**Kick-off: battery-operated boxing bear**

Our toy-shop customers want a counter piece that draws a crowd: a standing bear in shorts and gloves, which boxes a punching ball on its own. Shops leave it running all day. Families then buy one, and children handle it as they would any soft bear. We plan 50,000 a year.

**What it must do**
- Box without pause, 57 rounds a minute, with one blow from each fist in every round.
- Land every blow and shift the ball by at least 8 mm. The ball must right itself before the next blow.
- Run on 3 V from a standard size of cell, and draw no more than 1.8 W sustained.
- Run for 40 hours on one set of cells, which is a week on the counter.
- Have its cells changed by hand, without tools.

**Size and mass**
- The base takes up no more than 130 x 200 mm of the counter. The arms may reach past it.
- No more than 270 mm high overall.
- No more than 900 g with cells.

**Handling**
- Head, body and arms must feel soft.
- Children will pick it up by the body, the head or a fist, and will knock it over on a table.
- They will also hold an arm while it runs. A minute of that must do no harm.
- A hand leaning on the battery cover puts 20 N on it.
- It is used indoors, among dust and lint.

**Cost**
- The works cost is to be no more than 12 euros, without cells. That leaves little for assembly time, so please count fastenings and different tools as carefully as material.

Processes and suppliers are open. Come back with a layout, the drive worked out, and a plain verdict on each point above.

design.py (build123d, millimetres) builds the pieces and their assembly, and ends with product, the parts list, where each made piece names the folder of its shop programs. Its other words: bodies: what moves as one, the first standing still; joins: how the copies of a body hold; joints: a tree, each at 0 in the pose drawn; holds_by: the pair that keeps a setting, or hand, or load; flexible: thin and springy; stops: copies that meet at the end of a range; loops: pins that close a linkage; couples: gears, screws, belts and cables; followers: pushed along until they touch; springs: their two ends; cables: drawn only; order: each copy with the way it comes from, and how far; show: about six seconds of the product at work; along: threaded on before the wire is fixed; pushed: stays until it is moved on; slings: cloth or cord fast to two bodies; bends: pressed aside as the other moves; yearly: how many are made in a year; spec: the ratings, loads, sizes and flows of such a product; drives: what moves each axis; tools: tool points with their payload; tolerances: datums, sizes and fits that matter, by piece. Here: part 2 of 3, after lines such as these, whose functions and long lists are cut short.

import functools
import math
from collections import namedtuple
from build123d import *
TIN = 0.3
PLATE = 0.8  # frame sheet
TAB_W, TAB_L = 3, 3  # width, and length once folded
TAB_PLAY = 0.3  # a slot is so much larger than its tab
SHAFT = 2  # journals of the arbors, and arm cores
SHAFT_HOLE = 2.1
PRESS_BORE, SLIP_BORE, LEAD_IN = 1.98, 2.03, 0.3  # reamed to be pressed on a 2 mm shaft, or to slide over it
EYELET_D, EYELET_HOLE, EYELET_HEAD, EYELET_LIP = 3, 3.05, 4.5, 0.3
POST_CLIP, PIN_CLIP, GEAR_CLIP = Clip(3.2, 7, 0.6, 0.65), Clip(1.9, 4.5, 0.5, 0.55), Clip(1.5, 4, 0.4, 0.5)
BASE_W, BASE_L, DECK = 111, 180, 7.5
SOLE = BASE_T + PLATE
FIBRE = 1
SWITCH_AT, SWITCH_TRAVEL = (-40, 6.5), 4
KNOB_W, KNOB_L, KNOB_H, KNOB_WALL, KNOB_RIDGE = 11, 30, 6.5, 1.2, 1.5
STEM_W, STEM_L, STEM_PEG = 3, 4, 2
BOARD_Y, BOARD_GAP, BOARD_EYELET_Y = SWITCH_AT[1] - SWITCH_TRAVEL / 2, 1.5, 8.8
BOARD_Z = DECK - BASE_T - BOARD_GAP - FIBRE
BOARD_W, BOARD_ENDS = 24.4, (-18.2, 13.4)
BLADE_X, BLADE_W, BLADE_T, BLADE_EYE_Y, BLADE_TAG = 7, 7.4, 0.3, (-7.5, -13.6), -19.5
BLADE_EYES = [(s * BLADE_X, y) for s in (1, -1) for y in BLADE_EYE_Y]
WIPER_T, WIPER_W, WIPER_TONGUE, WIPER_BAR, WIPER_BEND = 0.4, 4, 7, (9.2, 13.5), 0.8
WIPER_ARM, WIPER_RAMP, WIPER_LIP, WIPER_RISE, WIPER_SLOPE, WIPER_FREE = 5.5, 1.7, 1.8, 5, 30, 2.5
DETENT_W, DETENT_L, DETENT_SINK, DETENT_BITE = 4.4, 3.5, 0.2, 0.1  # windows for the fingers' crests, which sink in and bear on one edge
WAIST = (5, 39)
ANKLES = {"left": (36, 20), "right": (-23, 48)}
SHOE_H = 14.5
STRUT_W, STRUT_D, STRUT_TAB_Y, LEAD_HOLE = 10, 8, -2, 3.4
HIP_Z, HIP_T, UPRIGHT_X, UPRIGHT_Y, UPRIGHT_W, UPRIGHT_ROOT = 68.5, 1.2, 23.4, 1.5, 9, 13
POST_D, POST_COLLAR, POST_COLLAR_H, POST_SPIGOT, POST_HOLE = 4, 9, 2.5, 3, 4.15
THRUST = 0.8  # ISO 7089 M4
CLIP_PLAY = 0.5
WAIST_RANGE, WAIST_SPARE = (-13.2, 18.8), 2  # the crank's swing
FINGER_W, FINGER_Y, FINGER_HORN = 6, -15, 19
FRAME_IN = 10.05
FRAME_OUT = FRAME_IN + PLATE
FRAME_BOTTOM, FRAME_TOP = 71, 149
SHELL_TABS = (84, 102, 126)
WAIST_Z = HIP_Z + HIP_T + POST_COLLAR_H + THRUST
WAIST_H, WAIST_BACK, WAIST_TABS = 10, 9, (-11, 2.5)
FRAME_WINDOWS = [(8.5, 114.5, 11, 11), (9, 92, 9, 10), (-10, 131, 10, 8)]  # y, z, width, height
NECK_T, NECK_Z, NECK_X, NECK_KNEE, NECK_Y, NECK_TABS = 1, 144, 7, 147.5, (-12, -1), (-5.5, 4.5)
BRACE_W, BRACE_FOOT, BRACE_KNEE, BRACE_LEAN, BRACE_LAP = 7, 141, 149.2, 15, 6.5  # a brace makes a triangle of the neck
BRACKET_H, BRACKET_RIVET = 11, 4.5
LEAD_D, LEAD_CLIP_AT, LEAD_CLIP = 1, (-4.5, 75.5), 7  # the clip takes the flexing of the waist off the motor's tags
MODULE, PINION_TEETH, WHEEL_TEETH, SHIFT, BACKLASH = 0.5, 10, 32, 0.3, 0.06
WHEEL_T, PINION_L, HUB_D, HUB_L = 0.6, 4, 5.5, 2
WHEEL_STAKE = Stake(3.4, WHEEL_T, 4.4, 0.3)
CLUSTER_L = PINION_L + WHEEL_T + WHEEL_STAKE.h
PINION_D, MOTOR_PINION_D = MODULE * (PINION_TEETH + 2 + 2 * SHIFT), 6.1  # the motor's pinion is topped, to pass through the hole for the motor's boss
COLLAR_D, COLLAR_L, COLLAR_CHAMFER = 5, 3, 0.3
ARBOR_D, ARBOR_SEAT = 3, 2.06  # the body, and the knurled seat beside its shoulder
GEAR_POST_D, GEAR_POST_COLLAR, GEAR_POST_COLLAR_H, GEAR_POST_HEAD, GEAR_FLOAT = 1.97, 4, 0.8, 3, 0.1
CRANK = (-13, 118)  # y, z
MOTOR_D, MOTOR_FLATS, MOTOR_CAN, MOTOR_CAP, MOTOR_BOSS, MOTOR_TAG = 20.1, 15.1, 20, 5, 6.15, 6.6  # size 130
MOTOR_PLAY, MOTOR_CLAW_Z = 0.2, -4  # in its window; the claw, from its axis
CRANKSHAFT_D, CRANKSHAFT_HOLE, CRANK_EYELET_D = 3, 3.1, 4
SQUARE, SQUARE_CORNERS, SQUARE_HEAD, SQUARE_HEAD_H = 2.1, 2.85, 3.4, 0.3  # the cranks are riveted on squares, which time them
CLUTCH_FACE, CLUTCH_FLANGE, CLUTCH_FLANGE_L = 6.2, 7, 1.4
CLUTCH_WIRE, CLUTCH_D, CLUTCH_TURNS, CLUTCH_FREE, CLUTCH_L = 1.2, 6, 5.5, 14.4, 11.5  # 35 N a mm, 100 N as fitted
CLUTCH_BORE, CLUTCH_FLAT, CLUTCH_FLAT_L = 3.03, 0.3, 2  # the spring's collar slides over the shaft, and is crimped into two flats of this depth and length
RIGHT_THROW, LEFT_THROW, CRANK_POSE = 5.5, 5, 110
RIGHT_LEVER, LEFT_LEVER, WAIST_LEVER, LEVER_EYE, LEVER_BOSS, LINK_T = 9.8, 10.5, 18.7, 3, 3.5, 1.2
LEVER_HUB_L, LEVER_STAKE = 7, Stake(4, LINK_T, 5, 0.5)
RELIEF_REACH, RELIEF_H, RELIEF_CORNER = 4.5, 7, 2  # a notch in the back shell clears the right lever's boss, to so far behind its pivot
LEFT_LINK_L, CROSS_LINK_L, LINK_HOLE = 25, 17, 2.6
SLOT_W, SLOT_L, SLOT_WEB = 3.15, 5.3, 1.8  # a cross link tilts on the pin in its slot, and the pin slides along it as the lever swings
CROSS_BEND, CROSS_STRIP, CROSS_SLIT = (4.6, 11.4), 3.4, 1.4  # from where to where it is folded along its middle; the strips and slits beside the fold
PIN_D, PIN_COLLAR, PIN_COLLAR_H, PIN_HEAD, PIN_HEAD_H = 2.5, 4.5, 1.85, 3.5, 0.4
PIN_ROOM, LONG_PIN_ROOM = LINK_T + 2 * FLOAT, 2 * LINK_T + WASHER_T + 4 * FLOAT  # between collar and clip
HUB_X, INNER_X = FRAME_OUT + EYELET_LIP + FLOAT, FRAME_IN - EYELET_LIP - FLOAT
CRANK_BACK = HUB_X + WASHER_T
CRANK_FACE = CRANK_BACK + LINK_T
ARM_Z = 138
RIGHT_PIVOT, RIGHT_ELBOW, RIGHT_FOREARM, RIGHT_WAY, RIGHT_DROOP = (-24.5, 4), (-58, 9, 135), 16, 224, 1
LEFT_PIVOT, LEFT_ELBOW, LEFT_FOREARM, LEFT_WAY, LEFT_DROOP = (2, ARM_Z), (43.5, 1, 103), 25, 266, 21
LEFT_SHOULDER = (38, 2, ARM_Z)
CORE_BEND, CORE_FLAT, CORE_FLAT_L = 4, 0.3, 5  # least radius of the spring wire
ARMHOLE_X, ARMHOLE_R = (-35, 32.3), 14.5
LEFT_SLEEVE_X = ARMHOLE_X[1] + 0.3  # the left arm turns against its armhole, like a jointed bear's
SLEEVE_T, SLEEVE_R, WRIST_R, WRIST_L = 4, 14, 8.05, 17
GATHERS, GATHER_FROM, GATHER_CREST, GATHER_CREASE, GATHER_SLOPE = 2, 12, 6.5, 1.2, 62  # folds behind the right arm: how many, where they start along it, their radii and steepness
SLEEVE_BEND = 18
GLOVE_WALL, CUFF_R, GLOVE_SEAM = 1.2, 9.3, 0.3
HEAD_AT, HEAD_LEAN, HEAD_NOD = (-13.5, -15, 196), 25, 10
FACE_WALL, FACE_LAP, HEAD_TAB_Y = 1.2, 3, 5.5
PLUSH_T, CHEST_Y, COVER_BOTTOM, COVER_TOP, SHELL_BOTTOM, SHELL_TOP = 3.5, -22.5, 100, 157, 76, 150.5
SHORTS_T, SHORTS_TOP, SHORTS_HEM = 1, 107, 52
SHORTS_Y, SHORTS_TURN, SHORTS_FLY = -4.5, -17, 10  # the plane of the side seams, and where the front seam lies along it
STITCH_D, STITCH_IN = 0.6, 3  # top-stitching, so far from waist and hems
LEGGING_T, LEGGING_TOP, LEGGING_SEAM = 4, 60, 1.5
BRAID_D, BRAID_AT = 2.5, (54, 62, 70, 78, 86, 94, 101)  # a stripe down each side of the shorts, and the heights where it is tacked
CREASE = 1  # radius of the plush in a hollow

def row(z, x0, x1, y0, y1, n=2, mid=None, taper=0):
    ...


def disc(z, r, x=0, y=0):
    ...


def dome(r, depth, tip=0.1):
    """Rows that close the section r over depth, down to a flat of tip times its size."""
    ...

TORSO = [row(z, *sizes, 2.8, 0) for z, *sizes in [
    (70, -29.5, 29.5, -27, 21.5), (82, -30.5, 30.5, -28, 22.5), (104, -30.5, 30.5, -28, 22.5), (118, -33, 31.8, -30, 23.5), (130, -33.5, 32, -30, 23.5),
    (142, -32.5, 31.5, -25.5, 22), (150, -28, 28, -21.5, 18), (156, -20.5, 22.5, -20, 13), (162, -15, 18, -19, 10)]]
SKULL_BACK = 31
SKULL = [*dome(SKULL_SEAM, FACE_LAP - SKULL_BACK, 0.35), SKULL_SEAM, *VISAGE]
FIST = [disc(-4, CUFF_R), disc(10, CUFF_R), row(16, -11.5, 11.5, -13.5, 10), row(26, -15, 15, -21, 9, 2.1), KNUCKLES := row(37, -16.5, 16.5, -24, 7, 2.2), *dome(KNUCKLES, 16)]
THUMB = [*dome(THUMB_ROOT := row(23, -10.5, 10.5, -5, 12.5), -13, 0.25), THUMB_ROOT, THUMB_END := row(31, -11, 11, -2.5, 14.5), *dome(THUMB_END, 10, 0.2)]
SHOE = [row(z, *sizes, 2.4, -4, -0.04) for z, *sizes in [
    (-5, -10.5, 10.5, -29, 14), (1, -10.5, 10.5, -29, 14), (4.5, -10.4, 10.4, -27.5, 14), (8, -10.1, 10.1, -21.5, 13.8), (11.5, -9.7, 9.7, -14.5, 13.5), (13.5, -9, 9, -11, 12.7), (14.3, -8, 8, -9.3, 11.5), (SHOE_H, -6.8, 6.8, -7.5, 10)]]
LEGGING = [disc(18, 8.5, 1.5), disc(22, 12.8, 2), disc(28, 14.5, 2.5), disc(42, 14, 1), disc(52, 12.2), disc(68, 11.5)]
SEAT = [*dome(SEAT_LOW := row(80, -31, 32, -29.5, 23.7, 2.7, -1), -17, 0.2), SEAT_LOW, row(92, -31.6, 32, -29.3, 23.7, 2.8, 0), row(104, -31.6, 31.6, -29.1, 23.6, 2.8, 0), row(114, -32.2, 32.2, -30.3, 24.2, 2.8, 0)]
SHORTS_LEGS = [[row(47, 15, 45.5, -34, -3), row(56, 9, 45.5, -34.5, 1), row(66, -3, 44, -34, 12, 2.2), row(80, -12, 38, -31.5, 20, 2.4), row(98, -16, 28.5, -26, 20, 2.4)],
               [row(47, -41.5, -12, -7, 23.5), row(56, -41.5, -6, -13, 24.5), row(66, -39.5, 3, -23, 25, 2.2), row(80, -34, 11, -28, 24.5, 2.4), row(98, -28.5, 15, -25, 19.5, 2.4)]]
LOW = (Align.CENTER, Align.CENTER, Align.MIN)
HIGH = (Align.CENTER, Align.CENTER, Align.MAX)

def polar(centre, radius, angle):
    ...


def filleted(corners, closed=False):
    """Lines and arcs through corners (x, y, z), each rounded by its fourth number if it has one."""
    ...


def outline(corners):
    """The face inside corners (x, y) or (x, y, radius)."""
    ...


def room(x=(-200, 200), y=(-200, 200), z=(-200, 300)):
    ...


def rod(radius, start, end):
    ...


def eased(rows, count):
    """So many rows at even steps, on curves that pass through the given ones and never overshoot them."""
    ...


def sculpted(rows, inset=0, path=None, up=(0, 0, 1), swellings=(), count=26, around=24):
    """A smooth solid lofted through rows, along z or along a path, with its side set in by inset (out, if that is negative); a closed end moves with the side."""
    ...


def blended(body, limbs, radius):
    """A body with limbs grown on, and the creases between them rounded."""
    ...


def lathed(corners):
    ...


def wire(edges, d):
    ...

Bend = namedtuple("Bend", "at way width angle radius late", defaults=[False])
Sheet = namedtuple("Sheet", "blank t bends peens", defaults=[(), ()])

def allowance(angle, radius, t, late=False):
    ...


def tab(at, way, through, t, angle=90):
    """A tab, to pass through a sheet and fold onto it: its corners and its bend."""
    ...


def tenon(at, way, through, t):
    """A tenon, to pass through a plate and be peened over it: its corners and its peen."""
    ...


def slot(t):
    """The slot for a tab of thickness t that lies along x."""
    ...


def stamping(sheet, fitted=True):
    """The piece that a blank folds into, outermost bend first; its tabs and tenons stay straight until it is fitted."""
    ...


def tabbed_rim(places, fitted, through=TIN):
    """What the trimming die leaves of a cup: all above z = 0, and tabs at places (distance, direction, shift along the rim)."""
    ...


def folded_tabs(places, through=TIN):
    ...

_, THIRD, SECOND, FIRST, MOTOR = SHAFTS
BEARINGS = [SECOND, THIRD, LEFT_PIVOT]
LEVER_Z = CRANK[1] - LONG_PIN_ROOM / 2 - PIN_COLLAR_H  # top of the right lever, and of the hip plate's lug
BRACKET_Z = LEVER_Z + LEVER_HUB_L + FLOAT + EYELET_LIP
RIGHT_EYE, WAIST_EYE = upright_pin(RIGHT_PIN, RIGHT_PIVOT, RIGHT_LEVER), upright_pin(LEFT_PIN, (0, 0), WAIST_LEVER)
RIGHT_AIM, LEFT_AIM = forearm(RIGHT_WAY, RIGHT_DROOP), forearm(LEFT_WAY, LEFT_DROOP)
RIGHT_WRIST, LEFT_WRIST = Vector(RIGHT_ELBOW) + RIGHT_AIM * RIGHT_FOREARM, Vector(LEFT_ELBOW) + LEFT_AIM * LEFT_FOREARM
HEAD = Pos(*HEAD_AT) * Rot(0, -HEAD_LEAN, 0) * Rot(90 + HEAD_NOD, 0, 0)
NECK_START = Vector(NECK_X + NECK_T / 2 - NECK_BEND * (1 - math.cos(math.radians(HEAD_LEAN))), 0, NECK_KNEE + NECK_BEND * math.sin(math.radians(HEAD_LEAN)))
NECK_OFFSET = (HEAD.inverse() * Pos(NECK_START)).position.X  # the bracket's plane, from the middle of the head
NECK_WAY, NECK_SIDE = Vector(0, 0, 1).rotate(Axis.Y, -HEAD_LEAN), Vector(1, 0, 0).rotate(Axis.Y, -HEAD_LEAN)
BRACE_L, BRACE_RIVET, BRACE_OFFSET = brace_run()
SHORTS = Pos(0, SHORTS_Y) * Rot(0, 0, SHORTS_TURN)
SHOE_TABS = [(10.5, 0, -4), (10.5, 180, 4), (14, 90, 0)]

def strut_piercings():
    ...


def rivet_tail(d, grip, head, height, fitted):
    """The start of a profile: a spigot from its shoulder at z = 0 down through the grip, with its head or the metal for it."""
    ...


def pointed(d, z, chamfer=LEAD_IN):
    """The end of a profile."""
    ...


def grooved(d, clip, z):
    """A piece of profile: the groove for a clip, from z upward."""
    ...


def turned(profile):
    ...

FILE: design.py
def make_eyelet(grip, bore=EYELET_D - 2 * EYELET_LIP, d=EYELET_D):
    """As clinched: the flange bears on z = 0."""
    head, clinch = (EYELET_HEAD - EYELET_D + d) / 2, d / 2 + 0.5
    return turned([(bore / 2, EYELET_LIP, 0.25), (head, EYELET_LIP, 0.1), (head, 0), (d / 2, 0), (d / 2, -grip), (clinch, -grip), (clinch, -grip - EYELET_LIP, 0.2), (bore / 2, -grip - EYELET_LIP, 0.25)])


def make_washer(bore, d, t):
    with BuildPart() as washer:
        Cylinder(d / 2, t, align=LOW)
        Hole(bore / 2)
    return washer.part


def wiper_crest():
    """How far ahead of its root, and how high above it, a finger's crest lies; and how far from the crest its ramp meets the edge of a window."""
    rise, slope, outer = math.radians(WIPER_RISE), math.radians(WIPER_SLOPE), WIPER_BEND + WIPER_T
    return (WIPER_ARM * math.cos(rise) + WIPER_RAMP * math.cos(slope) + (WIPER_BEND + outer) * math.sin(slope),
            WIPER_ARM * math.sin(rise) + WIPER_RAMP * math.sin(slope) + (WIPER_BEND + outer) * (1 - math.cos(slope)),
            outer * math.sin(slope) + (DETENT_SINK - outer * (1 - math.cos(slope))) / math.tan(slope))


WIPER_REACH, WIPER_LIFT, DETENT_EDGE = wiper_crest()
WIPER_Z = BOARD_Z + DETENT_SINK - WIPER_LIFT - WIPER_T
DETENT_Y = SWITCH_TRAVEL / 2 + DETENT_L / 2 - DETENT_EDGE + DETENT_BITE  # the windows, to each side of the middle of the travel


def switch_board_sheet():
    """Switched off, the fingers' crests lie in its two windows, whose edges push the slider against its rear stop."""
    front, back = BOARD_ENDS
    with BuildSketch() as blank:
        with Locations((0, (front + back) / 2)):
            RectangleRounded(BOARD_W, back - front, 3)
        RectangleRounded(STEM_W + 0.4, STEM_L + SWITCH_TRAVEL + 0.4, 0.5, mode=Mode.SUBTRACT)
        with Locations((-BLADE_X, DETENT_Y), (BLADE_X, DETENT_Y)):
            RectangleRounded(DETENT_W, DETENT_L, 0.2, mode=Mode.SUBTRACT)
        with Locations(*BLADE_EYES, (0, BOARD_EYELET_Y), (0, -BOARD_EYELET_Y)):
            Circle(EYELET_HOLE / 2, mode=Mode.SUBTRACT)
    return Sheet(blank.sketch, FIBRE)


def make_switch_board():
    return stamping(switch_board_sheet())


def blade_sheet():
    """Switched on, a finger has climbed over its end, and the edge of its window pushes the slider against the front stop."""
    half, neck = BLADE_W / 2, BLADE_TAG + 3.5
    with BuildSketch() as blank:
        add(outline([(half, 0, 0.5), (-half, 0, 0.5), (-half, neck, 1), (-1.5, BLADE_TAG, 1), (1.5, BLADE_TAG, 1), (half, neck, 1)]))
        with Locations((0, -DETENT_Y)):
            RectangleRounded(DETENT_W, DETENT_L, 0.2, mode=Mode.SUBTRACT)
        with Locations(*[(0, y) for y in BLADE_EYE_Y]):
            Circle(EYELET_HOLE / 2, mode=Mode.SUBTRACT)
    return Sheet(blank.sketch, BLADE_T)


def make_switch_blade():
    return stamping(blade_sheet())


def wiper_sheet():
    """An E: its middle tongue runs back from the slider's peg, and two fingers come forward again, with their crests abreast of the peg. 1.5 to 3 N on each; about 5 N work the slider."""
    knee = WIPER_REACH - allowance(WIPER_RISE, WIPER_BEND, WIPER_T) - WIPER_ARM
    crest = knee - allowance(WIPER_SLOPE - WIPER_RISE, WIPER_BEND, WIPER_T) - WIPER_RAMP
    tip, inner, outer, half, (root, back) = crest - allowance(2 * WIPER_SLOPE, WIPER_BEND, WIPER_T) - WIPER_LIP, BLADE_X - WIPER_W / 2, BLADE_X + WIPER_W / 2, WIPER_TONGUE / 2, WIPER_BAR
    side = [(half, -2.5, 1), (half, root, 0.6), (inner, root, 0.6), (inner, tip, 0.8), (outer, tip, 0.8), (outer, back, 2)]
    with BuildSketch() as blank:
        add(outline([*side, *[(-x, y, r) for x, y, r in side[::-1]]]))
        RectangleRounded(STEM_PEG + 0.15, STEM_PEG + 0.15, 0.1, mode=Mode.SUBTRACT)
    angles = ((crest, -2 * WIPER_SLOPE), (knee, WIPER_SLOPE - WIPER_RISE), (WIPER_REACH, WIPER_RISE))
    return Sheet(blank.sketch, WIPER_T, [Bend((s * BLADE_X, y), 270, WIPER_W, angle, WIPER_BEND) for y, angle in angles for s in (1, -1)])


def make_switch_wiper():
    return stamping(wiper_sheet())


def make_slider(fitted=True):
    shoulder, head, head_h = WIPER_Z + WIPER_T - DECK, 3.4, 0.6
    with BuildPart() as slider:
        with BuildSketch():
            RectangleRounded(KNOB_W, KNOB_L, 1.5)
        extrude(amount=KNOB_H, taper=2)
        fillet(slider.edges().group_by(Axis.Z)[-1], 0.8)
        with BuildSketch(Plane.XY.offset(KNOB_H)):
            RectangleRounded(KNOB_W - 2.4, 4, 1)
        extrude(amount=KNOB_RIDGE, taper=15)
        fillet(slider.faces().filter_by(Plane.XY).sort_by(Axis.Z)[-2].inner_wires()[0].edges(), 0.2)
        with BuildSketch():
            RectangleRounded(KNOB_W - 2 * KNOB_WALL, KNOB_L - 2 * KNOB_WALL, 0.6)
        extrude(amount=KNOB_H - KNOB_WALL, taper=2, mode=Mode.SUBTRACT)
        with BuildSketch(Plane.XY.offset(KNOB_H - KNOB_WALL)):
            Rectangle(STEM_W + 0.1, STEM_L + 0.1)
        extrude(amount=shoulder - KNOB_H + KNOB_WALL, taper=0.55)
        with BuildSketch(Plane.XY.offset(KNOB_H - KNOB_WALL)):
            Rectangle(KNOB_WALL, KNOB_L - KNOB_WALL)
        extrude(amount=2 * KNOB_WALL - KNOB_H, taper=0.55)  # a rib, which takes the thumb's force at the stops
        fillet([e for e in slider.edges() if abs(abs(e.center().X) - KNOB_WALL / 2) < 0.1 and abs((e % 0.5).Z) > 0.9], 0.4)
        fillet(slider.edges().filter_by_position(Axis.Z, KNOB_H - KNOB_WALL - 0.01, KNOB_H - KNOB_WALL + 0.01), 0.4)
        with Locations((0, 0, shoulder)):
            Box(STEM_PEG, STEM_PEG, WIPER_T + (0 if fitted else math.pi * head**2 / 4 * head_h / STEM_PEG**2), align=HIGH)
        if fitted:
            with Locations((0, 0, shoulder - WIPER_T)):
                Cylinder(head / 2, head_h, align=HIGH)  # heat staked under the wiper
    return slider.part


# Legs and hips


@functools.cache
def shoe_form(inset):
    return sculpted(SHOE, inset, count=18, around=32)


def shoe_opening():
    with BuildSketch() as opening:
        RectangleRounded(STRUT_W + 0.6, STRUT_D + 0.6, 0.5)
    return opening.sketch


def make_shoe(fitted=True):
    opening = shoe_opening()
    with BuildPart() as shoe:
        add(shoe_form(0))
        add(tabbed_rim(SHOE_TABS, fitted, SOLE), mode=Mode.INTERSECT)
        add(shoe_form(TIN), mode=Mode.SUBTRACT)
        if fitted:
            add(folded_tabs(SHOE_TABS, SOLE))
        extrude(opening, SHOE_H + 1, dir=(0, 0, 1), mode=Mode.SUBTRACT)
    return shoe.part


def strut_sheet():
    """A channel with two tenons at each end: x runs across its web, y up the leg."""
    root, height = STRUT_W / 2 - 2 * PLATE, HIP_Z - DECK
    flange = root + allowance(90, PLATE, PLATE) - 2 * PLATE
    edge, at = flange + STRUT_D, flange + STRUT_D / 2 - STRUT_TAB_Y
    low, high = [tenon((s * at, 0), 270, SOLE, PLATE) for s in (-1, 1)], [tenon((s * at, height), 90, HIP_T, PLATE) for s in (1, -1)]
    corners = [(-edge, 0), *low[0][0], *low[1][0], (edge, 0), (edge, height), *high[0][0], *high[1][0], (-edge, height)]
    return Sheet(outline(corners), PLATE, [Bend((s * root, height / 2), 90 - s * 90, height, 90, PLATE) for s in (1, -1)], [t[1] for t in low + high])


def make_leg_strut():
    return stamping(strut_sheet())


def finger_notch():
    """Corners of the notch in the hip plate's front, whose sides are the waist's stops."""
    side = lambda s, angle, along, aside=0: polar(polar((0, 0), along, 270 + angle + s * WAIST_SPARE), FINGER_W / 2 + aside, 270 + angle + s * (WAIST_SPARE + 90))
    (low, high), floor = WAIST_RANGE, -FINGER_Y - 0.2
    return [(*side(-1, low, FINGER_HORN, 4), 1.5), (*side(-1, low, FINGER_HORN), 0.6), (*side(-1, low, floor), 0.6), (*side(1, high, floor), 0.6), (*side(1, high, FINGER_HORN), 0.6)]


def hip_sheet():
    """The lug of its upright carries the pin on which the waist link pushes."""
    (lx, ly), (rx, ry) = [(x - WAIST[0], y - WAIST[1]) for x, y in ANKLES.values()]
    root, y, quarter, lug = UPRIGHT_X - HIP_T, WAIST_EYE[1], allowance(90, HIP_T, HIP_T), 3.5
    knee = root + quarter + LEVER_Z - HIP_Z - 4 * HIP_T
    eye, top, foot = knee + quarter + root - WAIST_EYE[0], knee + quarter + 0.3, root + quarter + 0.5
    front, back = UPRIGHT_Y - UPRIGHT_W / 2, UPRIGHT_Y + UPRIGHT_W / 2
    strut, heel = strut_piercings(), front + UPRIGHT_ROOT
    with BuildSketch() as blank:
        add(outline([(rx - 7, ry - 6, 2), (-12, -7, 5), *finger_notch(), (lx - 7, ly - 5.5, 3), (lx + 7, ly - 5.5, 3), (lx + 7, ly + 5, 3), (root - 2, front - 4, 2), (root - 2, front, 0.5), (top, front),
                     (eye + lug, y - lug, 2), (eye + lug, y + lug, 2), (eye - 2, y + lug, 1), (top, back), (foot + 4, back, 2), (foot, heel), (root - 4, heel), (rx + 10, ry + 5), (rx - 7, ry + 5, 3)]))
        with Locations((lx, ly), (rx, ry)):
            add(strut, mode=Mode.SUBTRACT)
        Circle(POST_SPIGOT / 2 + 0.03, mode=Mode.SUBTRACT)
        with Locations((eye, y)):
            Circle(PIN_D / 2 + 0.03, mode=Mode.SUBTRACT)
    return Sheet(blank.sketch, HIP_T, [Bend((knee, UPRIGHT_Y), 0, UPRIGHT_W, 90, HIP_T), Bend((root, heel - UPRIGHT_ROOT / 2), 0, UPRIGHT_ROOT, 90, HIP_T)])


def make_hip_plate():
    return stamping(hip_sheet())


CLIP_Z = POST_COLLAR_H + THRUST + WAIST_H + CLIP_PLAY


def post_profile(fitted=True, groove=True):
    collar = [(POST_COLLAR / 2, 0), (POST_COLLAR / 2, POST_COLLAR_H), (POST_D / 2, POST_COLLAR_H)]
    return [*rivet_tail(POST_SPIGOT, HIP_T, 4.5, 0.8, fitted), *collar, *(grooved(POST_D, POST_CLIP, CLIP_Z) if groove else []), *pointed(POST_D, CLIP_Z + 2, 0.4)]


def make_waist_post():
    return turned(post_profile())


def make_e_clip(size):
    """It opens toward +x."""
    throat, mouth = 0.38 * size.groove, 0.56 * size.groove
    with BuildPart() as clip:
        with BuildSketch():
            Circle(size.d / 2)
            Circle(size.groove / 2, mode=Mode.SUBTRACT)
            Polygon((0, -throat), (0.6 * size.d, -mouth), (0.6 * size.d, mouth), (0, throat), align=None, mode=Mode.SUBTRACT)
        extrude(amount=size.t)
    return clip.part


# Frame, all

SHELL_INSET = PLUSH_T + 0.05


def shell_inside(x, z, side):
    """y of the inside of the front (-1) or back (1) torso shell."""
    r, wall = min(eased(TORSO, 200), key=lambda r: abs(r.z - z)), SHELL_INSET + TIN
    return side * (abs(r.y1 if side > 0 else r.y0) - wall) * (1 - abs((x - (r.x0 + r.x1) / 2) / ((r.x1 - r.x0) / 2 - wall)) ** r.n) ** (1 / r.n)


def motor_window():
    """The motor goes in through it; a claw stands up from its edge, and is folded over the end cap. Returns the opening and the claw's bends."""
    root, z = MOTOR[0] + MOTOR_FLATS / 2 + MOTOR_PLAY / 2 + 2 * PLATE, MOTOR[1] + MOTOR_CLAW_Z
    points, late = tab((root - allowance(90, PLATE, PLATE), z), 180, MOTOR_CAN + MOTOR_CAP - 2 * FRAME_IN - 2 * PLATE, PLATE, -90)
    can = motor_section(MOTOR_D + MOTOR_PLAY)
    with BuildSketch() as opening:
        add(Pos(*MOTOR) * Rot(0, 0, 90) * can)
        with Locations((root + 0.5, z)):
            Rectangle(4, TAB_W + 2, align=(Align.MAX, Align.CENTER))
        add(outline([(root + 1, z + TAB_W / 2), *points[1:3], (root + 1, z - TAB_W / 2)]), mode=Mode.SUBTRACT)
    return opening.sketch, [late, Bend((root, z), 180, TAB_W, 90, PLATE)]


def frame_sheet(side):
    """The left (1) or right (-1) plate: its x is the bear's y, its y is the height. Three tabs on each edge hold a torso shell."""
    edges, bends = {}, []
    for s in (1, -1):
        edges[s] = []
        for z in SHELL_TABS[::s]:
            y = shell_inside(side * FRAME_OUT, z, s) - s * 0.1
            points, bend = tab((y, z), 90 - s * 90, PLATE, PLATE, -side * 84)
            edges[s] += [(y, z - s * 4), *points, (y, z + s * 4)]
            bends.append(bend)
    window, claw = motor_window()
    with BuildSketch() as blank:
        add(outline([(-19, FRAME_BOTTOM, 3), (14, FRAME_BOTTOM, 3), *edges[1], (16, 140, 5), (10, FRAME_TOP, 2), (-13, FRAME_TOP, 2), (-18, 140, 5), *edges[-1]]))
        with Locations(*BEARINGS):
            Circle(EYELET_HOLE / 2, mode=Mode.SUBTRACT)
        with Locations(CRANK):
            Circle((EYELET_HOLE - EYELET_D + CRANK_EYELET_D) / 2, mode=Mode.SUBTRACT)
        for y, z, width, height in FRAME_WINDOWS:
            with Locations((y, z)):
                RectangleRounded(width, height, 2, mode=Mode.SUBTRACT)
        with Locations((WAIST_TABS[0], WAIST_Z + PLATE / 2), (WAIST_TABS[1], WAIST_Z + WAIST_H - PLATE / 2)):
            add(slot(PLATE), mode=Mode.SUBTRACT)
        with Locations(*[(y, NECK_Z + NECK_T / 2) for y in NECK_TABS[side > 0:]]):
            add(slot(NECK_T), mode=Mode.SUBTRACT)
        if side > 0:
            add(window, mode=Mode.SUBTRACT)
            bends += claw
        else:
            with Locations(MOTOR):
                Circle(MOTOR_BOSS / 2 + 0.05, mode=Mode.SUBTRACT)
            with Locations(FIRST):
                Circle(SHAFT / 2 + 0.02, mode=Mode.SUBTRACT)
            with Locations(*[(RIGHT_PIVOT[1] + s * BRACKET_RIVET, BRACKET_Z + BRACKET_H / 2) for s in (-1, 1)]):
                Circle(SHAFT_HOLE / 2, mode=Mode.SUBTRACT)
    return Sheet(blank.sketch, PLATE, bends)


def make_left_plate():
    return stamping(frame_sheet(1))


def make_right_plate():
    return stamping(frame_sheet(-1))


def waist_bracket_sheet():
    """Folded back over itself, so that the post has two bearings; its x is the bear's y. A finger reaches down into the hip plate's notch."""
    root, quarter = WAIST_BACK - 2 * PLATE, allowance(90, PLATE, PLATE)
    knee = root + quarter + WAIST_H - 4 * PLATE
    upper, front, tip, half = knee + quarter + root, FINGER_Y + 0.8, FINGER_Y - quarter - (WAIST_Z - PLATE - HIP_Z), FINGER_W / 2
    places = (WAIST_TABS[0], upper - WAIST_TABS[1])
    near, far = [tenon((x, -FRAME_IN), 270, PLATE, PLATE) for x in places], [tenon((x, FRAME_IN), 90, PLATE, PLATE) for x in places[::-1]]
    finger = [(front, half, 0.5), (tip, half, 0.5), (tip, -half, 0.5), (front, -half, 0.5)]
    with BuildSketch() as blank:
        add(outline([(front, -FRAME_IN, 1), *near[0][0], *near[1][0], (upper + 3.9, -FRAME_IN, 1), (upper + 3.9, FRAME_IN, 1), *far[0][0], *far[1][0], (front, FRAME_IN, 1), *finger]))
        with Locations((0, 0), (upper, 0)):
            Circle(POST_HOLE / 2, mode=Mode.SUBTRACT)
    bends = [Bend((FINGER_Y, 0), 180, FINGER_W, -90, PLATE), *(Bend((x, 0), 0, 2 * FRAME_IN, 90, PLATE) for x in (knee, root))]
    return Sheet(blank.sketch, PLATE, bends, [t[1] for t in near + far])


def make_waist_bracket():
    return stamping(waist_bracket_sheet())


def neck_sheet():
    """Its foot spaces the plates; its upright leans with the head, widens inside it where the brace ends, and carries the head shell on two tenons."""
    root = NECK_X - NECK_T
    knee = root + allowance(90, NECK_T, NECK_T) + NECK_KNEE - NECK_Z - 2 * NECK_T
    start = knee + allowance(HEAD_LEAN, NECK_T, NECK_T)
    in_head = lambda y, z: (start + ((p := (HEAD * Pos(NECK_OFFSET, y, z)).position) - NECK_START).dot(NECK_WAY), p.Y)
    back, (y0, y1), rear, throat = TIN + 0.03 - SKULL_BACK, NECK_Y, NECK_TABS[1] + 4, in_head(-32, 0)[0]
    head = [tenon(in_head(s * HEAD_TAB_Y, back), 90 - HEAD_NOD, TIN + 0.03, NECK_T) for s in (1, -1)]
    left = tenon((FRAME_IN, NECK_TABS[1]), 0, PLATE, NECK_T)
    right = [tenon((-FRAME_IN, y), 180, through, NECK_T) for y, through in zip(NECK_TABS[::-1], (PLATE, PLATE + NECK_T))]
    corners = [(-FRAME_IN, y0, 1), (throat, y0, 3), (*in_head(-22, 9), 5), (*in_head(9, -14), 6), (*in_head(9, back), 0.5), *head[0][0], *head[1][0], (*in_head(-9, back), 0.5), (*in_head(-24, -20), 5)]
    corners += [(throat, y1, 3), (root - 1, y1, 0.4), (root - 1, y1 + 1.2, 0.4), (FRAME_IN, y1 + 1.2, 0.5), *left[0], (FRAME_IN, rear, 1), (-FRAME_IN, rear, 1), *right[0][0], *right[1][0]]
    with BuildSketch() as blank:
        add(outline(corners))
        with Locations((start + BRACE_RIVET, NECK_TABS[0])):
            Circle(SHAFT_HOLE / 2, mode=Mode.SUBTRACT)
    bends = [Bend((x, (y0 + y1) / 2), 0, y1 - y0, angle, NECK_T) for x, angle in ((knee, HEAD_LEAN), (root, 90))]
    return Sheet(blank.sketch, NECK_T, bends, [t[1] for t in (*head, left, *right)])


def make_neck_bracket():
    return stamping(neck_sheet())


def brace_sheet():
    """Its foot lies outside the right plate, under the head of the neck bracket's tenon; its top is riveted to the bracket inside the head. x runs upward."""
    knee, turn = BRACE_KNEE - BRACE_FOOT, BRACE_LEAN + HEAD_LEAN
    apex = knee + allowance(BRACE_LEAN, NECK_T, NECK_T) + BRACE_L
    top = apex + allowance(turn, NECK_T, NECK_T) + BRACE_LAP
    with BuildSketch() as blank:
        RectangleRounded(top, BRACE_W, 1.5, align=(Align.MIN, Align.CENTER))
        with Locations(Location((NECK_Z + NECK_T / 2 - BRACE_FOOT, 0), 90)):
            add(slot(NECK_T), mode=Mode.SUBTRACT)
        with Locations((top - BRACE_LAP / 2, 0)):
            Circle(SHAFT_HOLE / 2, mode=Mode.SUBTRACT)
    return Sheet(blank.sketch, NECK_T, [Bend((apex, 0), 0, BRACE_W, -turn, NECK_T), Bend((knee, 0), 0, BRACE_W, BRACE_LEAN, NECK_T)])


def make_neck_brace():
    return stamping(brace_sheet())


def shoulder_bracket_sheet():
    """Its web is riveted to the right plate; the two ears carry the right arm's core."""
    root, half = BRACKET_H / 2 - 2 * PLATE, BRACKET_RIVET + 3
    ear = root + allowance(90, PLATE, PLATE)
    eye = ear - RIGHT_PIVOT[0] - FRAME_OUT - 2 * PLATE
    with BuildSketch() as blank:
        add(outline([c for s in (1, -1) for c in ((s * half, s * (ear + 1), 1), (s * 2.8, s * (eye + 3.2), 2.6), (-s * 2.8, s * (eye + 3.2), 2.6), (-s * half, s * (ear + 1), 1))]))
        with Locations((-BRACKET_RIVET, 0), (BRACKET_RIVET, 0)):
            Circle(SHAFT_HOLE / 2, mode=Mode.SUBTRACT)
        with Locations((0, eye), (0, -eye)):
            Circle(EYELET_HOLE / 2, mode=Mode.SUBTRACT)
    return Sheet(blank.sketch, PLATE, [Bend((0, s * root), s * 90, 2 * half, 90, PLATE) for s in (1, -1)])


def make_shoulder_bracket():
    return stamping(shoulder_bracket_sheet())


def make_rivet(grip):
    with BuildPart() as rivet:
        Cylinder(1, grip, align=HIGH)
        add(head := lathed([(0, 0), (1.75, 0), (1.75, 1.2, 1.15), (0, 1.2)]))
        add(head.mirror(Plane.XY.offset(-grip / 2)))
    return rivet.part


# Motor and gear train, all


def motor_section(d):
    with BuildSketch() as can:
        Circle(d / 2)
        Rectangle(d + 1, MOTOR_FLATS + d - MOTOR_D, mode=Mode.INTERSECT)
    return can.sketch


def make_motor():
    can = motor_section(MOTOR_D)
    with BuildPart() as motor:
        extrude(can, -MOTOR_CAN - MOTOR_CAP)
        fillet(motor.faces().sort_by(Axis.Z)[-1].edges(), 0.9)
        fillet(motor.faces().sort_by(Axis.Z)[0].edges(), 0.8)
        Cylinder(MOTOR_BOSS / 2, 1.7, align=LOW)
        with Locations((0, 0, -MOTOR_CAN - MOTOR_CAP)):
            Cylinder(MOTOR_BOSS / 2, 1.5, align=HIGH)
            with Locations((-MOTOR_TAG, 0), (MOTOR_TAG, 0)):
                Box(0.4, 2, 3, align=HIGH)
        Hole(SHAFT / 2 + 0.02)
    return motor.part


def make_motor_shaft():
    """Its rear end stands out of the end cap, and is backed while the pinion is pressed on."""
    rear = -MOTOR_CAN - MOTOR_CAP - 2
    return turned([(0, rear), (SHAFT / 2, rear), *pointed(SHAFT, 9, 0.2)])


def make_capacitor():
    with BuildPart() as capacitor:
        Cylinder(2.5, 2)
        fillet(capacitor.edges().filter_by(GeomType.CIRCLE), 0.8)
        Cylinder(0.25, 2 * MOTOR_TAG + 1, rotation=(0, 90, 0))
    return capacitor.part


def make_lead_clip():
    """Its tunnel runs along x, and holds two leads side by side."""
    with BuildPart() as clip:
        Box(LEAD_CLIP, LEAD_CLIP, 1, align=LOW)
        Box(LEAD_CLIP - 3, 2 * LEAD_D + 2.4, LEAD_D + 2.2, align=LOW)
        with Locations((0, 0, 1)):
            Box(LEAD_CLIP, 2 * LEAD_D + 0.4, LEAD_D + 0.2, align=LOW, mode=Mode.SUBTRACT)
    return clip.part


def gear_face(teeth, shift):
    """Involute teeth of 20 degrees, the first on +x."""
    pitch, pressure = MODULE * teeth / 2, math.radians(20)
    base, tip, root = pitch * math.cos(pressure), pitch + MODULE * (1 + shift), pitch - MODULE * (1.25 - shift)
    involute = lambda r: math.tan(a := math.acos(min(base / r, 1))) - a
    half = lambda r: math.degrees((MODULE * (math.pi / 2 + 2 * shift * math.tan(pressure)) - BACKLASH) / (2 * pitch) + involute(pitch) - involute(r))
    start, edges = max(base, root), []
    for k in range(teeth):
        flank = lambda r, s, k=k: polar((0, 0), r, 360 * k / teeth + s * half(r))
        if start > root:
            edges += [Edge.make_line(flank(root, -1), flank(start, -1)), Edge.make_line(flank(start, 1), flank(root, 1))]
        edges += [Edge.make_three_point_arc(flank(start, s), flank((start + tip) / 2, s), flank(tip, s)) for s in (-1, 1)]
        edges += [Edge.make_line(flank(tip, -1), flank(tip, 1)), Edge.make_line(flank(root, 1), flank(root, -1, k + 1))]
    face = Face(Wire.combine(edges)[0])
    return face if face.normal_at().Z > 0 else -face


def on_hexagon(face, stake):
    with BuildSketch() as blank:
        add(face)
        RegularPolygon(stake.hexagon / 2 + 0.02, 6, major_radius=False, mode=Mode.SUBTRACT)
    return blank.sketch


def wheel_sheet():
    return Sheet(on_hexagon(gear_face(WHEEL_TEETH, -SHIFT), WHEEL_STAKE), WHEEL_T)


def make_wheel():
    return stamping(wheel_sheet())


def crank_wheel_sheet():
    with BuildSketch() as blank:
        add(gear_face(WHEEL_TEETH, -SHIFT))
        Circle(CRANKSHAFT_D / 2 + 0.03, mode=Mode.SUBTRACT)
    return Sheet(blank.sketch, WHEEL_T)


def make_crank_wheel():
    return stamping(crank_wheel_sheet())


def bush_bore(d):
    """From z = 0 upward, with its lead-in; the shaft comes from that side."""
    return lathed([(0, 0), (d / 2 + LEAD_IN, 0), (d / 2, LEAD_IN), (d / 2, 12), (0, 12)])


def spigot_length(stake, bore, fitted):
    hole = math.pi * bore**2 / 4
    return stake.grip + (0 if fitted else stake.h * (math.pi * stake.d**2 / 4 - hole) / (stake.hexagon**2 * math.sqrt(3) / 2 - hole))


def staking_bush(face, length, stake, bore, fitted):
    """A body with a hexagon on it, which is spun over the wheel or lever that it carries."""
    with BuildPart() as bush:
        extrude(face, length)
        with BuildSketch(Plane.XY.offset(length)):
            RegularPolygon(stake.hexagon / 2, 6, major_radius=False)
        extrude(amount=spigot_length(stake, bore, fitted))
        if fitted:
            with Locations((0, 0, length + stake.grip)):
                Cylinder(stake.d / 2, stake.h, align=LOW)
        add(bush_bore(bore), mode=Mode.SUBTRACT)
    return bush.part


def make_wheel_pinion(fitted=True):
    """It runs on the gear post, and grips an arbor's knurl."""
    return staking_bush(gear_face(PINION_TEETH, SHIFT), PINION_L, WHEEL_STAKE, SLIP_BORE, fitted)


def make_hub(fitted=True):
    return staking_bush(Face(Wire.make_circle(HUB_D / 2)), HUB_L, WHEEL_STAKE, PRESS_BORE, fitted)


def make_lever_hub(fitted=True):
    return staking_bush(Face(Wire.make_circle(HUB_D / 2)), LEVER_HUB_L, LEVER_STAKE, SLIP_BORE, fitted)


def plain_pinion(d, length, bore):
    with BuildPart() as pinion:
        extrude(gear_face(PINION_TEETH, SHIFT), length)
        if d < PINION_D:
            Cylinder(d / 2, length, align=LOW, mode=Mode.INTERSECT)
        add(bush_bore(bore), mode=Mode.SUBTRACT)
    return pinion.part


def make_pinion():
    return plain_pinion(PINION_D, CLUSTER_L, SLIP_BORE)


def make_motor_pinion():
    return plain_pinion(MOTOR_PINION_D, PINION_L, PRESS_BORE)


def plain_collar(d, bore):
    with BuildPart() as collar:
        Cylinder(d / 2, COLLAR_L, align=LOW)
        chamfer(collar.edges().group_by(Axis.Z)[-1], COLLAR_CHAMFER)
        add(bush_bore(bore), mode=Mode.SUBTRACT)
    return collar.part


def make_collar():
    return plain_collar(COLLAR_D, SLIP_BORE)


def make_clutch_collar():
    return plain_collar(CLUTCH_D, CLUTCH_BORE)

def gear_post_profile(fitted=True, groove=True):
    seat = GEAR_POST_COLLAR_H + CLUSTER_L + 2 * GEAR_FLOAT
    collar = [(GEAR_POST_COLLAR / 2, 0), (GEAR_POST_COLLAR / 2, GEAR_POST_COLLAR_H), (GEAR_POST_D / 2, GEAR_POST_COLLAR_H)]
    return [*rivet_tail(SHAFT, PLATE, GEAR_POST_HEAD, PIN_HEAD_H, fitted), *collar, *(grooved(GEAR_POST_D, GEAR_CLIP, seat) if groove else []), *pointed(GEAR_POST_D, seat + 1.3, 0.2)]


def make_gear_post():
    return turned(gear_post_profile())


ARBOR_SHOULDER = INNER_X - CLUSTER_L


def arbor_profile():
    """z is the bear's x. A gear slides over the left journal and is pressed on the knurl, up to the shoulder; the knurl passes through no bearing."""
    r, end = SHAFT / 2, -HUB_X - HUB_L - WHEEL_T - WHEEL_STAKE.h
    return [(0, end), (r - 0.2, end), (r, end + 0.2), (r, -INNER_X), (ARBOR_D / 2, -INNER_X), (ARBOR_D / 2, ARBOR_SHOULDER), (ARBOR_SEAT / 2, ARBOR_SHOULDER), (ARBOR_SEAT / 2, INNER_X - 0.2), (r, INNER_X), *pointed(SHAFT, HUB_X, 0.2)]


def make_arbor():
    return turned(arbor_profile())


CLUTCH_SEAT = CLUTCH_FACE - WHEEL_T - CLUTCH_L  # the spring's far end, on its collar


def crankshaft_profile():
    """Between the cranks; z is the bear's x. The crank wheel is pressed on the flange by a coil spring: 100 N on two faces of radius 2.5, greased, slip at 75 mN m.
    The collar behind the spring turns with the shaft, and is crimped at a set distance from the flange."""
    r, flange = CRANKSHAFT_D / 2, [(CLUTCH_FLANGE / 2, CLUTCH_FACE), (CLUTCH_FLANGE / 2, CLUTCH_FACE + CLUTCH_FLANGE_L)]
    return [(r, -CRANK_BACK), (r, CLUTCH_FACE), *flange, (r, CLUTCH_FACE + CLUTCH_FLANGE_L), (r, CRANK_BACK)]


def clutch_flats():
    """What is ground away under the middle of the clutch collar, toward +y and toward -y."""
    middle, r = CLUTCH_SEAT - COLLAR_L / 2, CRANKSHAFT_D / 2
    return [room((-r, r), sorted((s * (r - CLUTCH_FLAT), s * CRANKSHAFT_D)), (middle - CLUTCH_FLAT_L / 2, middle + CLUTCH_FLAT_L / 2)) for s in (1, -1)]


def square_length(fitted):
    return LINK_T + (0 if fitted else SQUARE_HEAD_H * math.pi * SQUARE_HEAD**2 / 4 / SQUARE**2)


def make_crankshaft(fitted=True):
    with BuildPart() as shaft:
        with BuildSketch():
            Rectangle(SQUARE, SQUARE)
            Circle(SQUARE_CORNERS / 2, mode=Mode.INTERSECT)
        extrude(amount=CRANK_BACK + square_length(fitted), both=True)
        add(turned([(0, -CRANK_BACK), *crankshaft_profile(), (0, CRANK_BACK)]))
        add(clutch_flats(), mode=Mode.SUBTRACT)
        if fitted:
            with Locations(*[(0, 0, s * (CRANK_FACE + SQUARE_HEAD_H / 2)) for s in (-1, 1)]):
                Cylinder(SQUARE_HEAD / 2, SQUARE_HEAD_H)
    return shaft.part


def make_clutch_spring():
    return make_washer(CLUTCH_D - 2 * CLUTCH_WIRE, CLUTCH_D, CLUTCH_L)


# Cranks, levers, links and arm cores, all


def arm_blank(length, boss):
    """From a boss at the origin along x to the hole for a pin."""
    lean = math.degrees(math.asin((boss - LEVER_EYE) / length))
    with BuildSketch() as blank:
        Circle(boss)
        add(outline([polar((0, 0), boss, lean - 90), polar((length, 0), LEVER_EYE, lean - 90), polar((length, 0), LEVER_EYE, 90 - lean), polar((0, 0), boss, 90 - lean)]))
        with Locations((length, 0)):
            Circle(LEVER_EYE)
            Circle(PIN_D / 2 + 0.03, mode=Mode.SUBTRACT)
    return blank.sketch


def crank_sheet(throw):
    arm = arm_blank(throw, LEVER_EYE)
    with BuildSketch() as blank:
        add(arm)
        RectangleRounded(SQUARE + 0.04, SQUARE + 0.04, 0.15, mode=Mode.SUBTRACT)
    return Sheet(blank.sketch, LINK_T)


def make_right_crank():
    return stamping(crank_sheet(RIGHT_THROW))


def make_left_crank():
    return stamping(crank_sheet(LEFT_THROW))


def lever_sheet(length):
    return Sheet(on_hexagon(arm_blank(length, LEVER_BOSS), LEVER_STAKE), LINK_T)


def make_right_lever():
    return stamping(lever_sheet(RIGHT_LEVER))


def make_left_lever():
    return stamping(lever_sheet(LEFT_LEVER))


def pin_profile(room, fitted=True, groove=True):
    """Riveted in its crank, lever or lug; the links drop on afterwards, between the collar and a clip."""
    seat, collar = PIN_COLLAR_H + room, [(PIN_COLLAR / 2, 0), (PIN_COLLAR / 2, PIN_COLLAR_H), (PIN_D / 2, PIN_COLLAR_H)]
    return [*rivet_tail(PIN_D, LINK_T, PIN_HEAD, PIN_HEAD_H, fitted), *collar, *(grooved(PIN_D, PIN_CLIP, seat) if groove else []), *pointed(PIN_D, seat + 1.4)]


def make_crank_pin():
    return turned(pin_profile(PIN_ROOM))


def make_long_crank_pin():
    return turned(pin_profile(LONG_PIN_ROOM))


def left_link_sheet():
    with BuildSketch() as blank:
        with Locations((LEFT_LINK_L / 2, 0)):
            SlotCenterToCenter(LEFT_LINK_L, 2 * LEVER_EYE)
        with Locations((0, 0), (LEFT_LINK_L, 0)):
            Circle(LINK_HOLE / 2, mode=Mode.SUBTRACT)
    return Sheet(blank.sketch, LINK_T)


def make_left_link():
    return stamping(left_link_sheet())


def cross_link_sheet():
    """From a crank's level pin to an upright one. It is folded a quarter turn along its middle, so that eye and slot both lie on the line of force;
    the slot is square to that line, and cannot push the link aside. It yields at 180 N, and an arm core gives way at 165."""
    (start, stop), fold, eye = CROSS_BEND, -1.5 * LINK_T, LEVER_EYE
    low, high = fold - 0.4, fold + allowance(90, LINK_T, LINK_T) + 0.4
    middle, near, far = high - 0.4 - 1.5 * LINK_T, CROSS_LINK_L - SLOT_W / 2 - SLOT_WEB, CROSS_LINK_L + SLOT_W / 2 + SLOT_WEB
    side = middle - SLOT_L / 2 - 1.5
    with BuildSketch() as blank:
        add(outline([(-eye, eye, 2.5), (-eye, -2, 2), (eye, low - CROSS_STRIP, 3), (stop, low - CROSS_STRIP, 2), (stop, high, 0.35), (near, high, 0.5), (near, side, 1.5), (far, side, 1.5),
                     (far, high + CROSS_STRIP, 2), (start, high + CROSS_STRIP, 2), (start, low, 0.35), (start - CROSS_SLIT, low, 0.5), (start - CROSS_SLIT, eye, 2.5)]))
        Circle(LINK_HOLE / 2, mode=Mode.SUBTRACT)
        with Locations((CROSS_LINK_L, middle)):
            RectangleRounded(SLOT_W, SLOT_L, 1.2, mode=Mode.SUBTRACT)
    return Sheet(blank.sketch, LINK_T, [Bend(((start + stop) / 2, fold), 90, stop - start, -90, LINK_T)])


def make_cross_link():
    return stamping(cross_link_sheet())


def hairpin(wrist, aim):
    """A core's end is bent back on itself and wedges the sleeve's toe in the cuff, so that the glove cannot turn."""
    side = Vector(0, 0, 1).cross(aim).normalized() * CORE_BEND
    tip = wrist + aim * (WRIST_L - SHAFT)
    return [(*(wrist - aim * 5), CORE_BEND), (*(wrist + aim * 2 + side), CORE_BEND), (*(tip + side), CORE_BEND), (*(tip - side), CORE_BEND), tuple(wrist + aim * 4 - side)]


def core_flat(side):
    """What is ground away under the left (1) or right (-1) lever's hub; the flat looks toward +y."""
    y, x, z = (LEFT_PIVOT[0], CRANK_FACE + LEVER_HUB_L / 2, ARM_Z) if side > 0 else (RIGHT_PIVOT[1], RIGHT_PIVOT[0], LEVER_Z + LEVER_HUB_L / 2)
    wide, high = (CORE_FLAT_L, 2 * SHAFT)[::side]
    return room((x - wide / 2, x + wide / 2), (y + SHAFT / 2 - CORE_FLAT, y + SHAFT), (z - high / 2, z + high / 2))


def arm_core(path, flat):
    bent = wire(path, SHAFT)
    with BuildPart() as core:
        add(bent)
        add(flat, mode=Mode.SUBTRACT)
    return core.part


def right_core_path():
    """Its root is bent down to form the shoulder's pivot."""
    return filleted([(*RIGHT_PIVOT, LEVER_Z - LINK_T - LEVER_STAKE.h - 0.3), (*RIGHT_PIVOT, ARM_Z, CORE_BEND), (*RIGHT_ELBOW, 10), *hairpin(RIGHT_WRIST, RIGHT_AIM)])


def make_right_arm_core():
    return arm_core(right_core_path(), core_flat(-1))


def left_core_path():
    """Its root runs across through both plates."""
    return filleted([(-FRAME_OUT - 1.5, *LEFT_PIVOT), (*LEFT_SHOULDER, 6), (*LEFT_ELBOW, 10), *hairpin(LEFT_WRIST, LEFT_AIM)])


def make_left_arm_core():
    return arm_core(left_core_path(), core_flat(1))


# Torso


@functools.cache
def torso_form(inset):
    return sculpted(TORSO, inset, count=24, around=32)


def torso_slots():
    """For the frame's tabs, as x and z; wider toward the middle, where a tab's fold rounds off."""
    with BuildSketch() as holes:
        with Locations(*[Location((s * (FRAME_IN + PLATE / 2 - TAB_PLAY / 2), z), 90) for s in (-1, 1) for z in SHELL_TABS]):
            add(slot(PLATE + TAB_PLAY))
    return holes.sketch


def torso_trim(side):
    with BuildPart() as trim:
        add(room((-50, 50), sorted((side * 0.1, side * 50)), (SHELL_BOTTOM, SHELL_TOP)))
        with BuildSketch(Plane.YZ):
            with Locations((3, ARM_Z)):
                RectangleRounded(20, 18, 5)  # armholes
        extrude(amount=60, both=True, mode=Mode.SUBTRACT)
        if side > 0:
            with BuildSketch(Plane.YZ):
                with Locations((0, LEVER_Z - LINK_T / 2)):
                    RectangleRounded(2 * (RIGHT_PIVOT[1] + RELIEF_REACH), RELIEF_H, RELIEF_CORNER)  # the notch for the right lever, open to the seam and under the plush
            extrude(amount=-60, mode=Mode.SUBTRACT)
    return trim.part


def torso_shell(side):
    trim, slots = torso_trim(side), torso_slots()
    with BuildPart() as shell:
        add(torso_form(SHELL_INSET))
        add(trim, mode=Mode.INTERSECT)
        add(torso_form(SHELL_INSET + TIN), mode=Mode.SUBTRACT)
        extrude(Plane.XZ * slots, 50, dir=(0, side, 0), mode=Mode.SUBTRACT)
    return shell.part


def make_front_shell():
    return torso_shell(-1)


def make_back_shell():
    return torso_shell(1)


def cover_form(inset):
    """The body with its two shoulders."""
    shoulders = [rod(ARMHOLE_R - inset, (s * 5, 3, ARM_Z), (s * (45 + inset), 3, ARM_Z)) for s in (-1, 1)]
    return blended(torso_form(inset), shoulders, inset + CREASE)


COVER_PANELS = {"chest": (-50, CHEST_Y), "front": (CHEST_Y, 0), "back": (0, 50)}


def cloth(form, t, box):
    """Cloth of thickness t, shaped over the pad form(t) and trimmed to the box."""
    with BuildPart() as piece:
        add(form(0).intersect(box))
        add(form(t), mode=Mode.SUBTRACT)
    return piece.part


def cover_panel(name):
    return cloth(cover_form, PLUSH_T, room(ARMHOLE_X, COVER_PANELS[name], (COVER_BOTTOM, COVER_TOP)))


def make_front_cover():
    return cover_panel("front")


def make_back_cover():
    return cover_panel("back")


def make_chest_panel():
    return cover_panel("chest")  # a sewn-in panel of shorter pile


@functools.cache
def shorts_form(inset):
    """x runs along the plane of the side seams."""
    return SHORTS.inverse() * sculpted(SEAT, inset).fuse(*(sculpted(leg, inset, count=12, around=16) for leg in SHORTS_LEGS))


SHORTS_PANELS = {"back": ((-99, 99), (0, 99)), "left": ((SHORTS_FLY, 99), (-99, 0)), "right": ((-99, SHORTS_FLY), (-99, 0))}


def shorts_panel(name):
    """The three panels are sewn together on the finished figure."""
    return cloth(shorts_form, SHORTS_T, room(*SHORTS_PANELS[name], (SHORTS_HEM, SHORTS_TOP)))


def make_shorts_back():
    return shorts_panel("back")


def make_shorts_left_front():
    return shorts_panel("left")


def make_shorts_right_front():
    return shorts_panel("right")


def make_braid(side):
    """Sewn on over the left (1) or right (-1) side seam of the shorts."""
    shorts, points = shorts_form(0).solid(), []
    for z in BRAID_AT:
        at, normal = max(shorts.find_intersection_points(Axis((0, 0, z), (side, 0, 0))), key=lambda hit: side * hit[0].X)
        points.append(at + normal * (BRAID_D / 2 - 0.3))
    return wire([Edge.make_spline(points)], BRAID_D)


def make_stitching(z, side=1):
    """Round the waist, or round the left (1) or right (-1) hem."""
    ring = shorts_form(0).intersect(room(z=(z, z + 1))).faces().filter_by(Plane.XY).group_by(Axis.Z)[0].sort_by(Axis.X)[-(side > 0)].outer_wire()
    return wire([Edge.make_spline([ring @ (0.995 * k / 48) for k in range(49)])], STITCH_D)


@functools.cache
def legging_form(inset):
    return sculpted(LEGGING, inset, count=16, around=16)


LEGGING_Z = (DECK + SHOE_H, LEGGING_TOP)


def make_outer_legging():
    return cloth(legging_form, LEGGING_T, room(x=(LEGGING_SEAM, 99), z=LEGGING_Z))


def make_inner_legging():
    return cloth(legging_form, LEGGING_T, room(x=(-99, LEGGING_SEAM), z=LEGGING_Z))


def make_leg_wadding():
    """Wound round the strut, to fill the legging"""
    with BuildPart() as wadding:
        add(legging_form(LEGGING_T + 0.05).intersect(room(z=(LEGGING_Z[0] + 1, LEGGING_Z[1] - 1))))
        Box(STRUT_W, STRUT_D, 2 * HIP_Z, mode=Mode.SUBTRACT)
    return wadding.part


# Arms

RIGHT_SEAM = Wire(filleted([(*RIGHT_PIVOT, ARM_Z), (*RIGHT_ELBOW, SLEEVE_BEND), tuple(RIGHT_WRIST)]))  # the middle lines of the sleeves
LEFT_SEAM = Wire(filleted([(LEFT_ELBOW[0], *LEFT_PIVOT), (*LEFT_ELBOW, SLEEVE_BEND), tuple(LEFT_WRIST)]))
CUFF_EDGE = SLEEVE_T + 4
LEFT_ARM = [*dome(LEFT_TOP := row(9, -ARMHOLE_R, ARMHOLE_R, -25, 11.5), -22.5, 0.3), LEFT_TOP, row(19, -SLEEVE_R, SLEEVE_R, -17, 13), row(29, -SLEEVE_R, SLEEVE_R, -10.6, SLEEVE_R, mid=1),
            row(LEFT_SEAM.length + 1 - CUFF_EDGE, -SLEEVE_R, SLEEVE_R, -9.6, SLEEVE_R, mid=1.5)]  # flatter toward the body


def cuff(last, count=6):
    """Rows that draw the section last in to the wrist, over a round edge."""
    steps = [(CUFF_EDGE * math.sin(a), CUFF_EDGE * (1 - math.cos(a))) for a in (math.pi / 2 * k / count for k in range(1, count + 1))]
    return [last._replace(z=last.z + on, x0=last.x0 + d, x1=last.x1 - d, y0=last.y0 + d, y1=last.y1 - d) for on, d in steps]


def toe(inset, path):
    """A sleeve's closed end, which is drawn tight round the core and goes into the glove."""
    top = WRIST_L + SLEEVE_T - inset
    return Plane(path @ 1, z_dir=path % 1).location * lathed([(0, -7), (WRIST_R - inset, -7), (WRIST_R - inset, top, WRIST_R - 0.5 - inset), (0, top)])


def gathers():
    """Rows over the folds. The back of the sleeve is longer than its middle line where that bends."""
    z, out, rows, straight = GATHER_FROM, 0, [], RIGHT_SEAM.edges()[0].length
    slopes = [math.radians(GATHER_SLOPE * k / 8) for k in (*range(8), *range(8, -8, -1), *range(-8, 1))]
    for a, b in [*zip(slopes, slopes[1:])] * GATHERS:
        chord = 2 * (GATHER_CREASE if b > a else GATHER_CREST / math.cos((a + b) / 2) ** 2) * math.sin(abs(b - a) / 2)
        z += chord * math.cos((a + b) / 2) / (1 + SLEEVE_R / SLEEVE_BEND * (z > straight))
        out += chord * math.sin((a + b) / 2)
        rows.append(disc(z, SLEEVE_R)._replace(y1=SLEEVE_R + out))
    return rows


def right_sleeve_form(inset):
    """Its back is cut 67 long and eased into folds, which the punch draws out to 61."""
    rows = [disc(0, SLEEVE_R), disc(GATHER_FROM, SLEEVE_R), *gathers(), disc(RIGHT_SEAM.length + 1 - CUFF_EDGE, SLEEVE_R)]
    return sculpted([*rows, *cuff(rows[-1], 24)], inset, RIGHT_SEAM, (0, 1, 0), count=60, around=16).fuse(toe(inset, RIGHT_SEAM))


def make_right_sleeve():
    return cloth(right_sleeve_form, SLEEVE_T, room(x=(-200, ARMHOLE_X[0])))


def left_sleeve_form(inset):
    return sculpted([*LEFT_ARM, *cuff(LEFT_ARM[-1])], inset, LEFT_SEAM, (1, 0, 0), count=36, around=16).fuse(toe(inset, LEFT_SEAM))


def make_left_sleeve():
    return cloth(left_sleeve_form, SLEEVE_T, room(x=(LEFT_SLEEVE_X, 200)))


def arm_wadding(form, box, core):
    """Wound round the core, to fill the sleeve"""
    bent = wire(core, SHAFT)
    with BuildPart() as wadding:
        add(form.intersect(box))
        add(bent, mode=Mode.SUBTRACT)
    return wadding.part


def make_right_wadding():
    r = SLEEVE_R - SLEEVE_T - 0.1
    rows = [*dome(disc(24, r), -11, 0.3), disc(24, r), disc(RIGHT_SEAM.length + 1 - CUFF_EDGE, r)]  # thinner at the shoulder, where the sleeve folds
    return arm_wadding(sculpted(rows, 0, RIGHT_SEAM, count=20, around=16), room(), right_core_path())


def make_left_wadding():
    return arm_wadding(sculpted(LEFT_ARM, SLEEVE_T + 0.15, LEFT_SEAM, (1, 0, 0), count=30, around=16), room(x=(LEFT_SLEEVE_X + 1, 200)), left_core_path())


def glove_form(inset):
    return sculpted(FIST, inset, count=30).fuse(sculpted(THUMB, inset, count=20, around=16))


def glove_seam(form):
    """The ridge that the mould's parting leaves, over thumb and knuckles."""
    with BuildPart() as seam:
        with BuildSketch(Plane.YZ):
            add(Plane.YZ.to_local_coords(form.intersect(room(x=(0, 1))).faces().sort_by(Axis.X)[0]))
            offset(amount=GLOVE_SEAM)
        extrude(amount=GLOVE_SEAM, both=True)
    return seam.part


def make_glove():
    form = glove_form(0)
    seam = glove_seam(form)
    with BuildPart() as glove:
        add(form)
        add(seam)
        split(bisect_by=Plane.XY)
        add(glove_form(GLOVE_WALL), mode=Mode.SUBTRACT)
    return glove.part


# Head


@functools.cache
def skull_form(inset):
    return sculpted(SKULL, inset, count=40, around=32)


def neck_notch(x, half):
    """Where bracket and brace enter the head: the shell grips them, and the face clears them."""
    notch = outline([(-half, -12, 0.6), (half, -12, 0.6), (half, FACE_LAP), (half - 0.1, 8, 0.6), (0.1 - half, 8, 0.6), (-half, FACE_LAP)])
    return Solid.extrude(Plane.XZ.offset(20) * Pos(x, 0) * notch, (0, -30, 0))


def head_slots():
    with BuildSketch() as holes:
        with Locations(*[Location((NECK_OFFSET, s * HEAD_TAB_Y), 90) for s in (-1, 1)]):
            add(slot(NECK_T))
    return holes.sketch


def head_trim():
    return room(z=(-50, FACE_LAP)).cut(neck_notch(NECK_OFFSET, NECK_T / 2 + TAB_PLAY), neck_notch(BRACE_OFFSET, NECK_T + TAB_PLAY))


def make_head_shell():
    slots = head_slots()
    with BuildPart() as shell:
        add(skull_form(0))
        add(head_trim(), mode=Mode.INTERSECT)
        add(skull_form(TIN), mode=Mode.SUBTRACT)
        extrude(slots, 50, dir=(0, 0, -1), mode=Mode.SUBTRACT)
    return shell.part
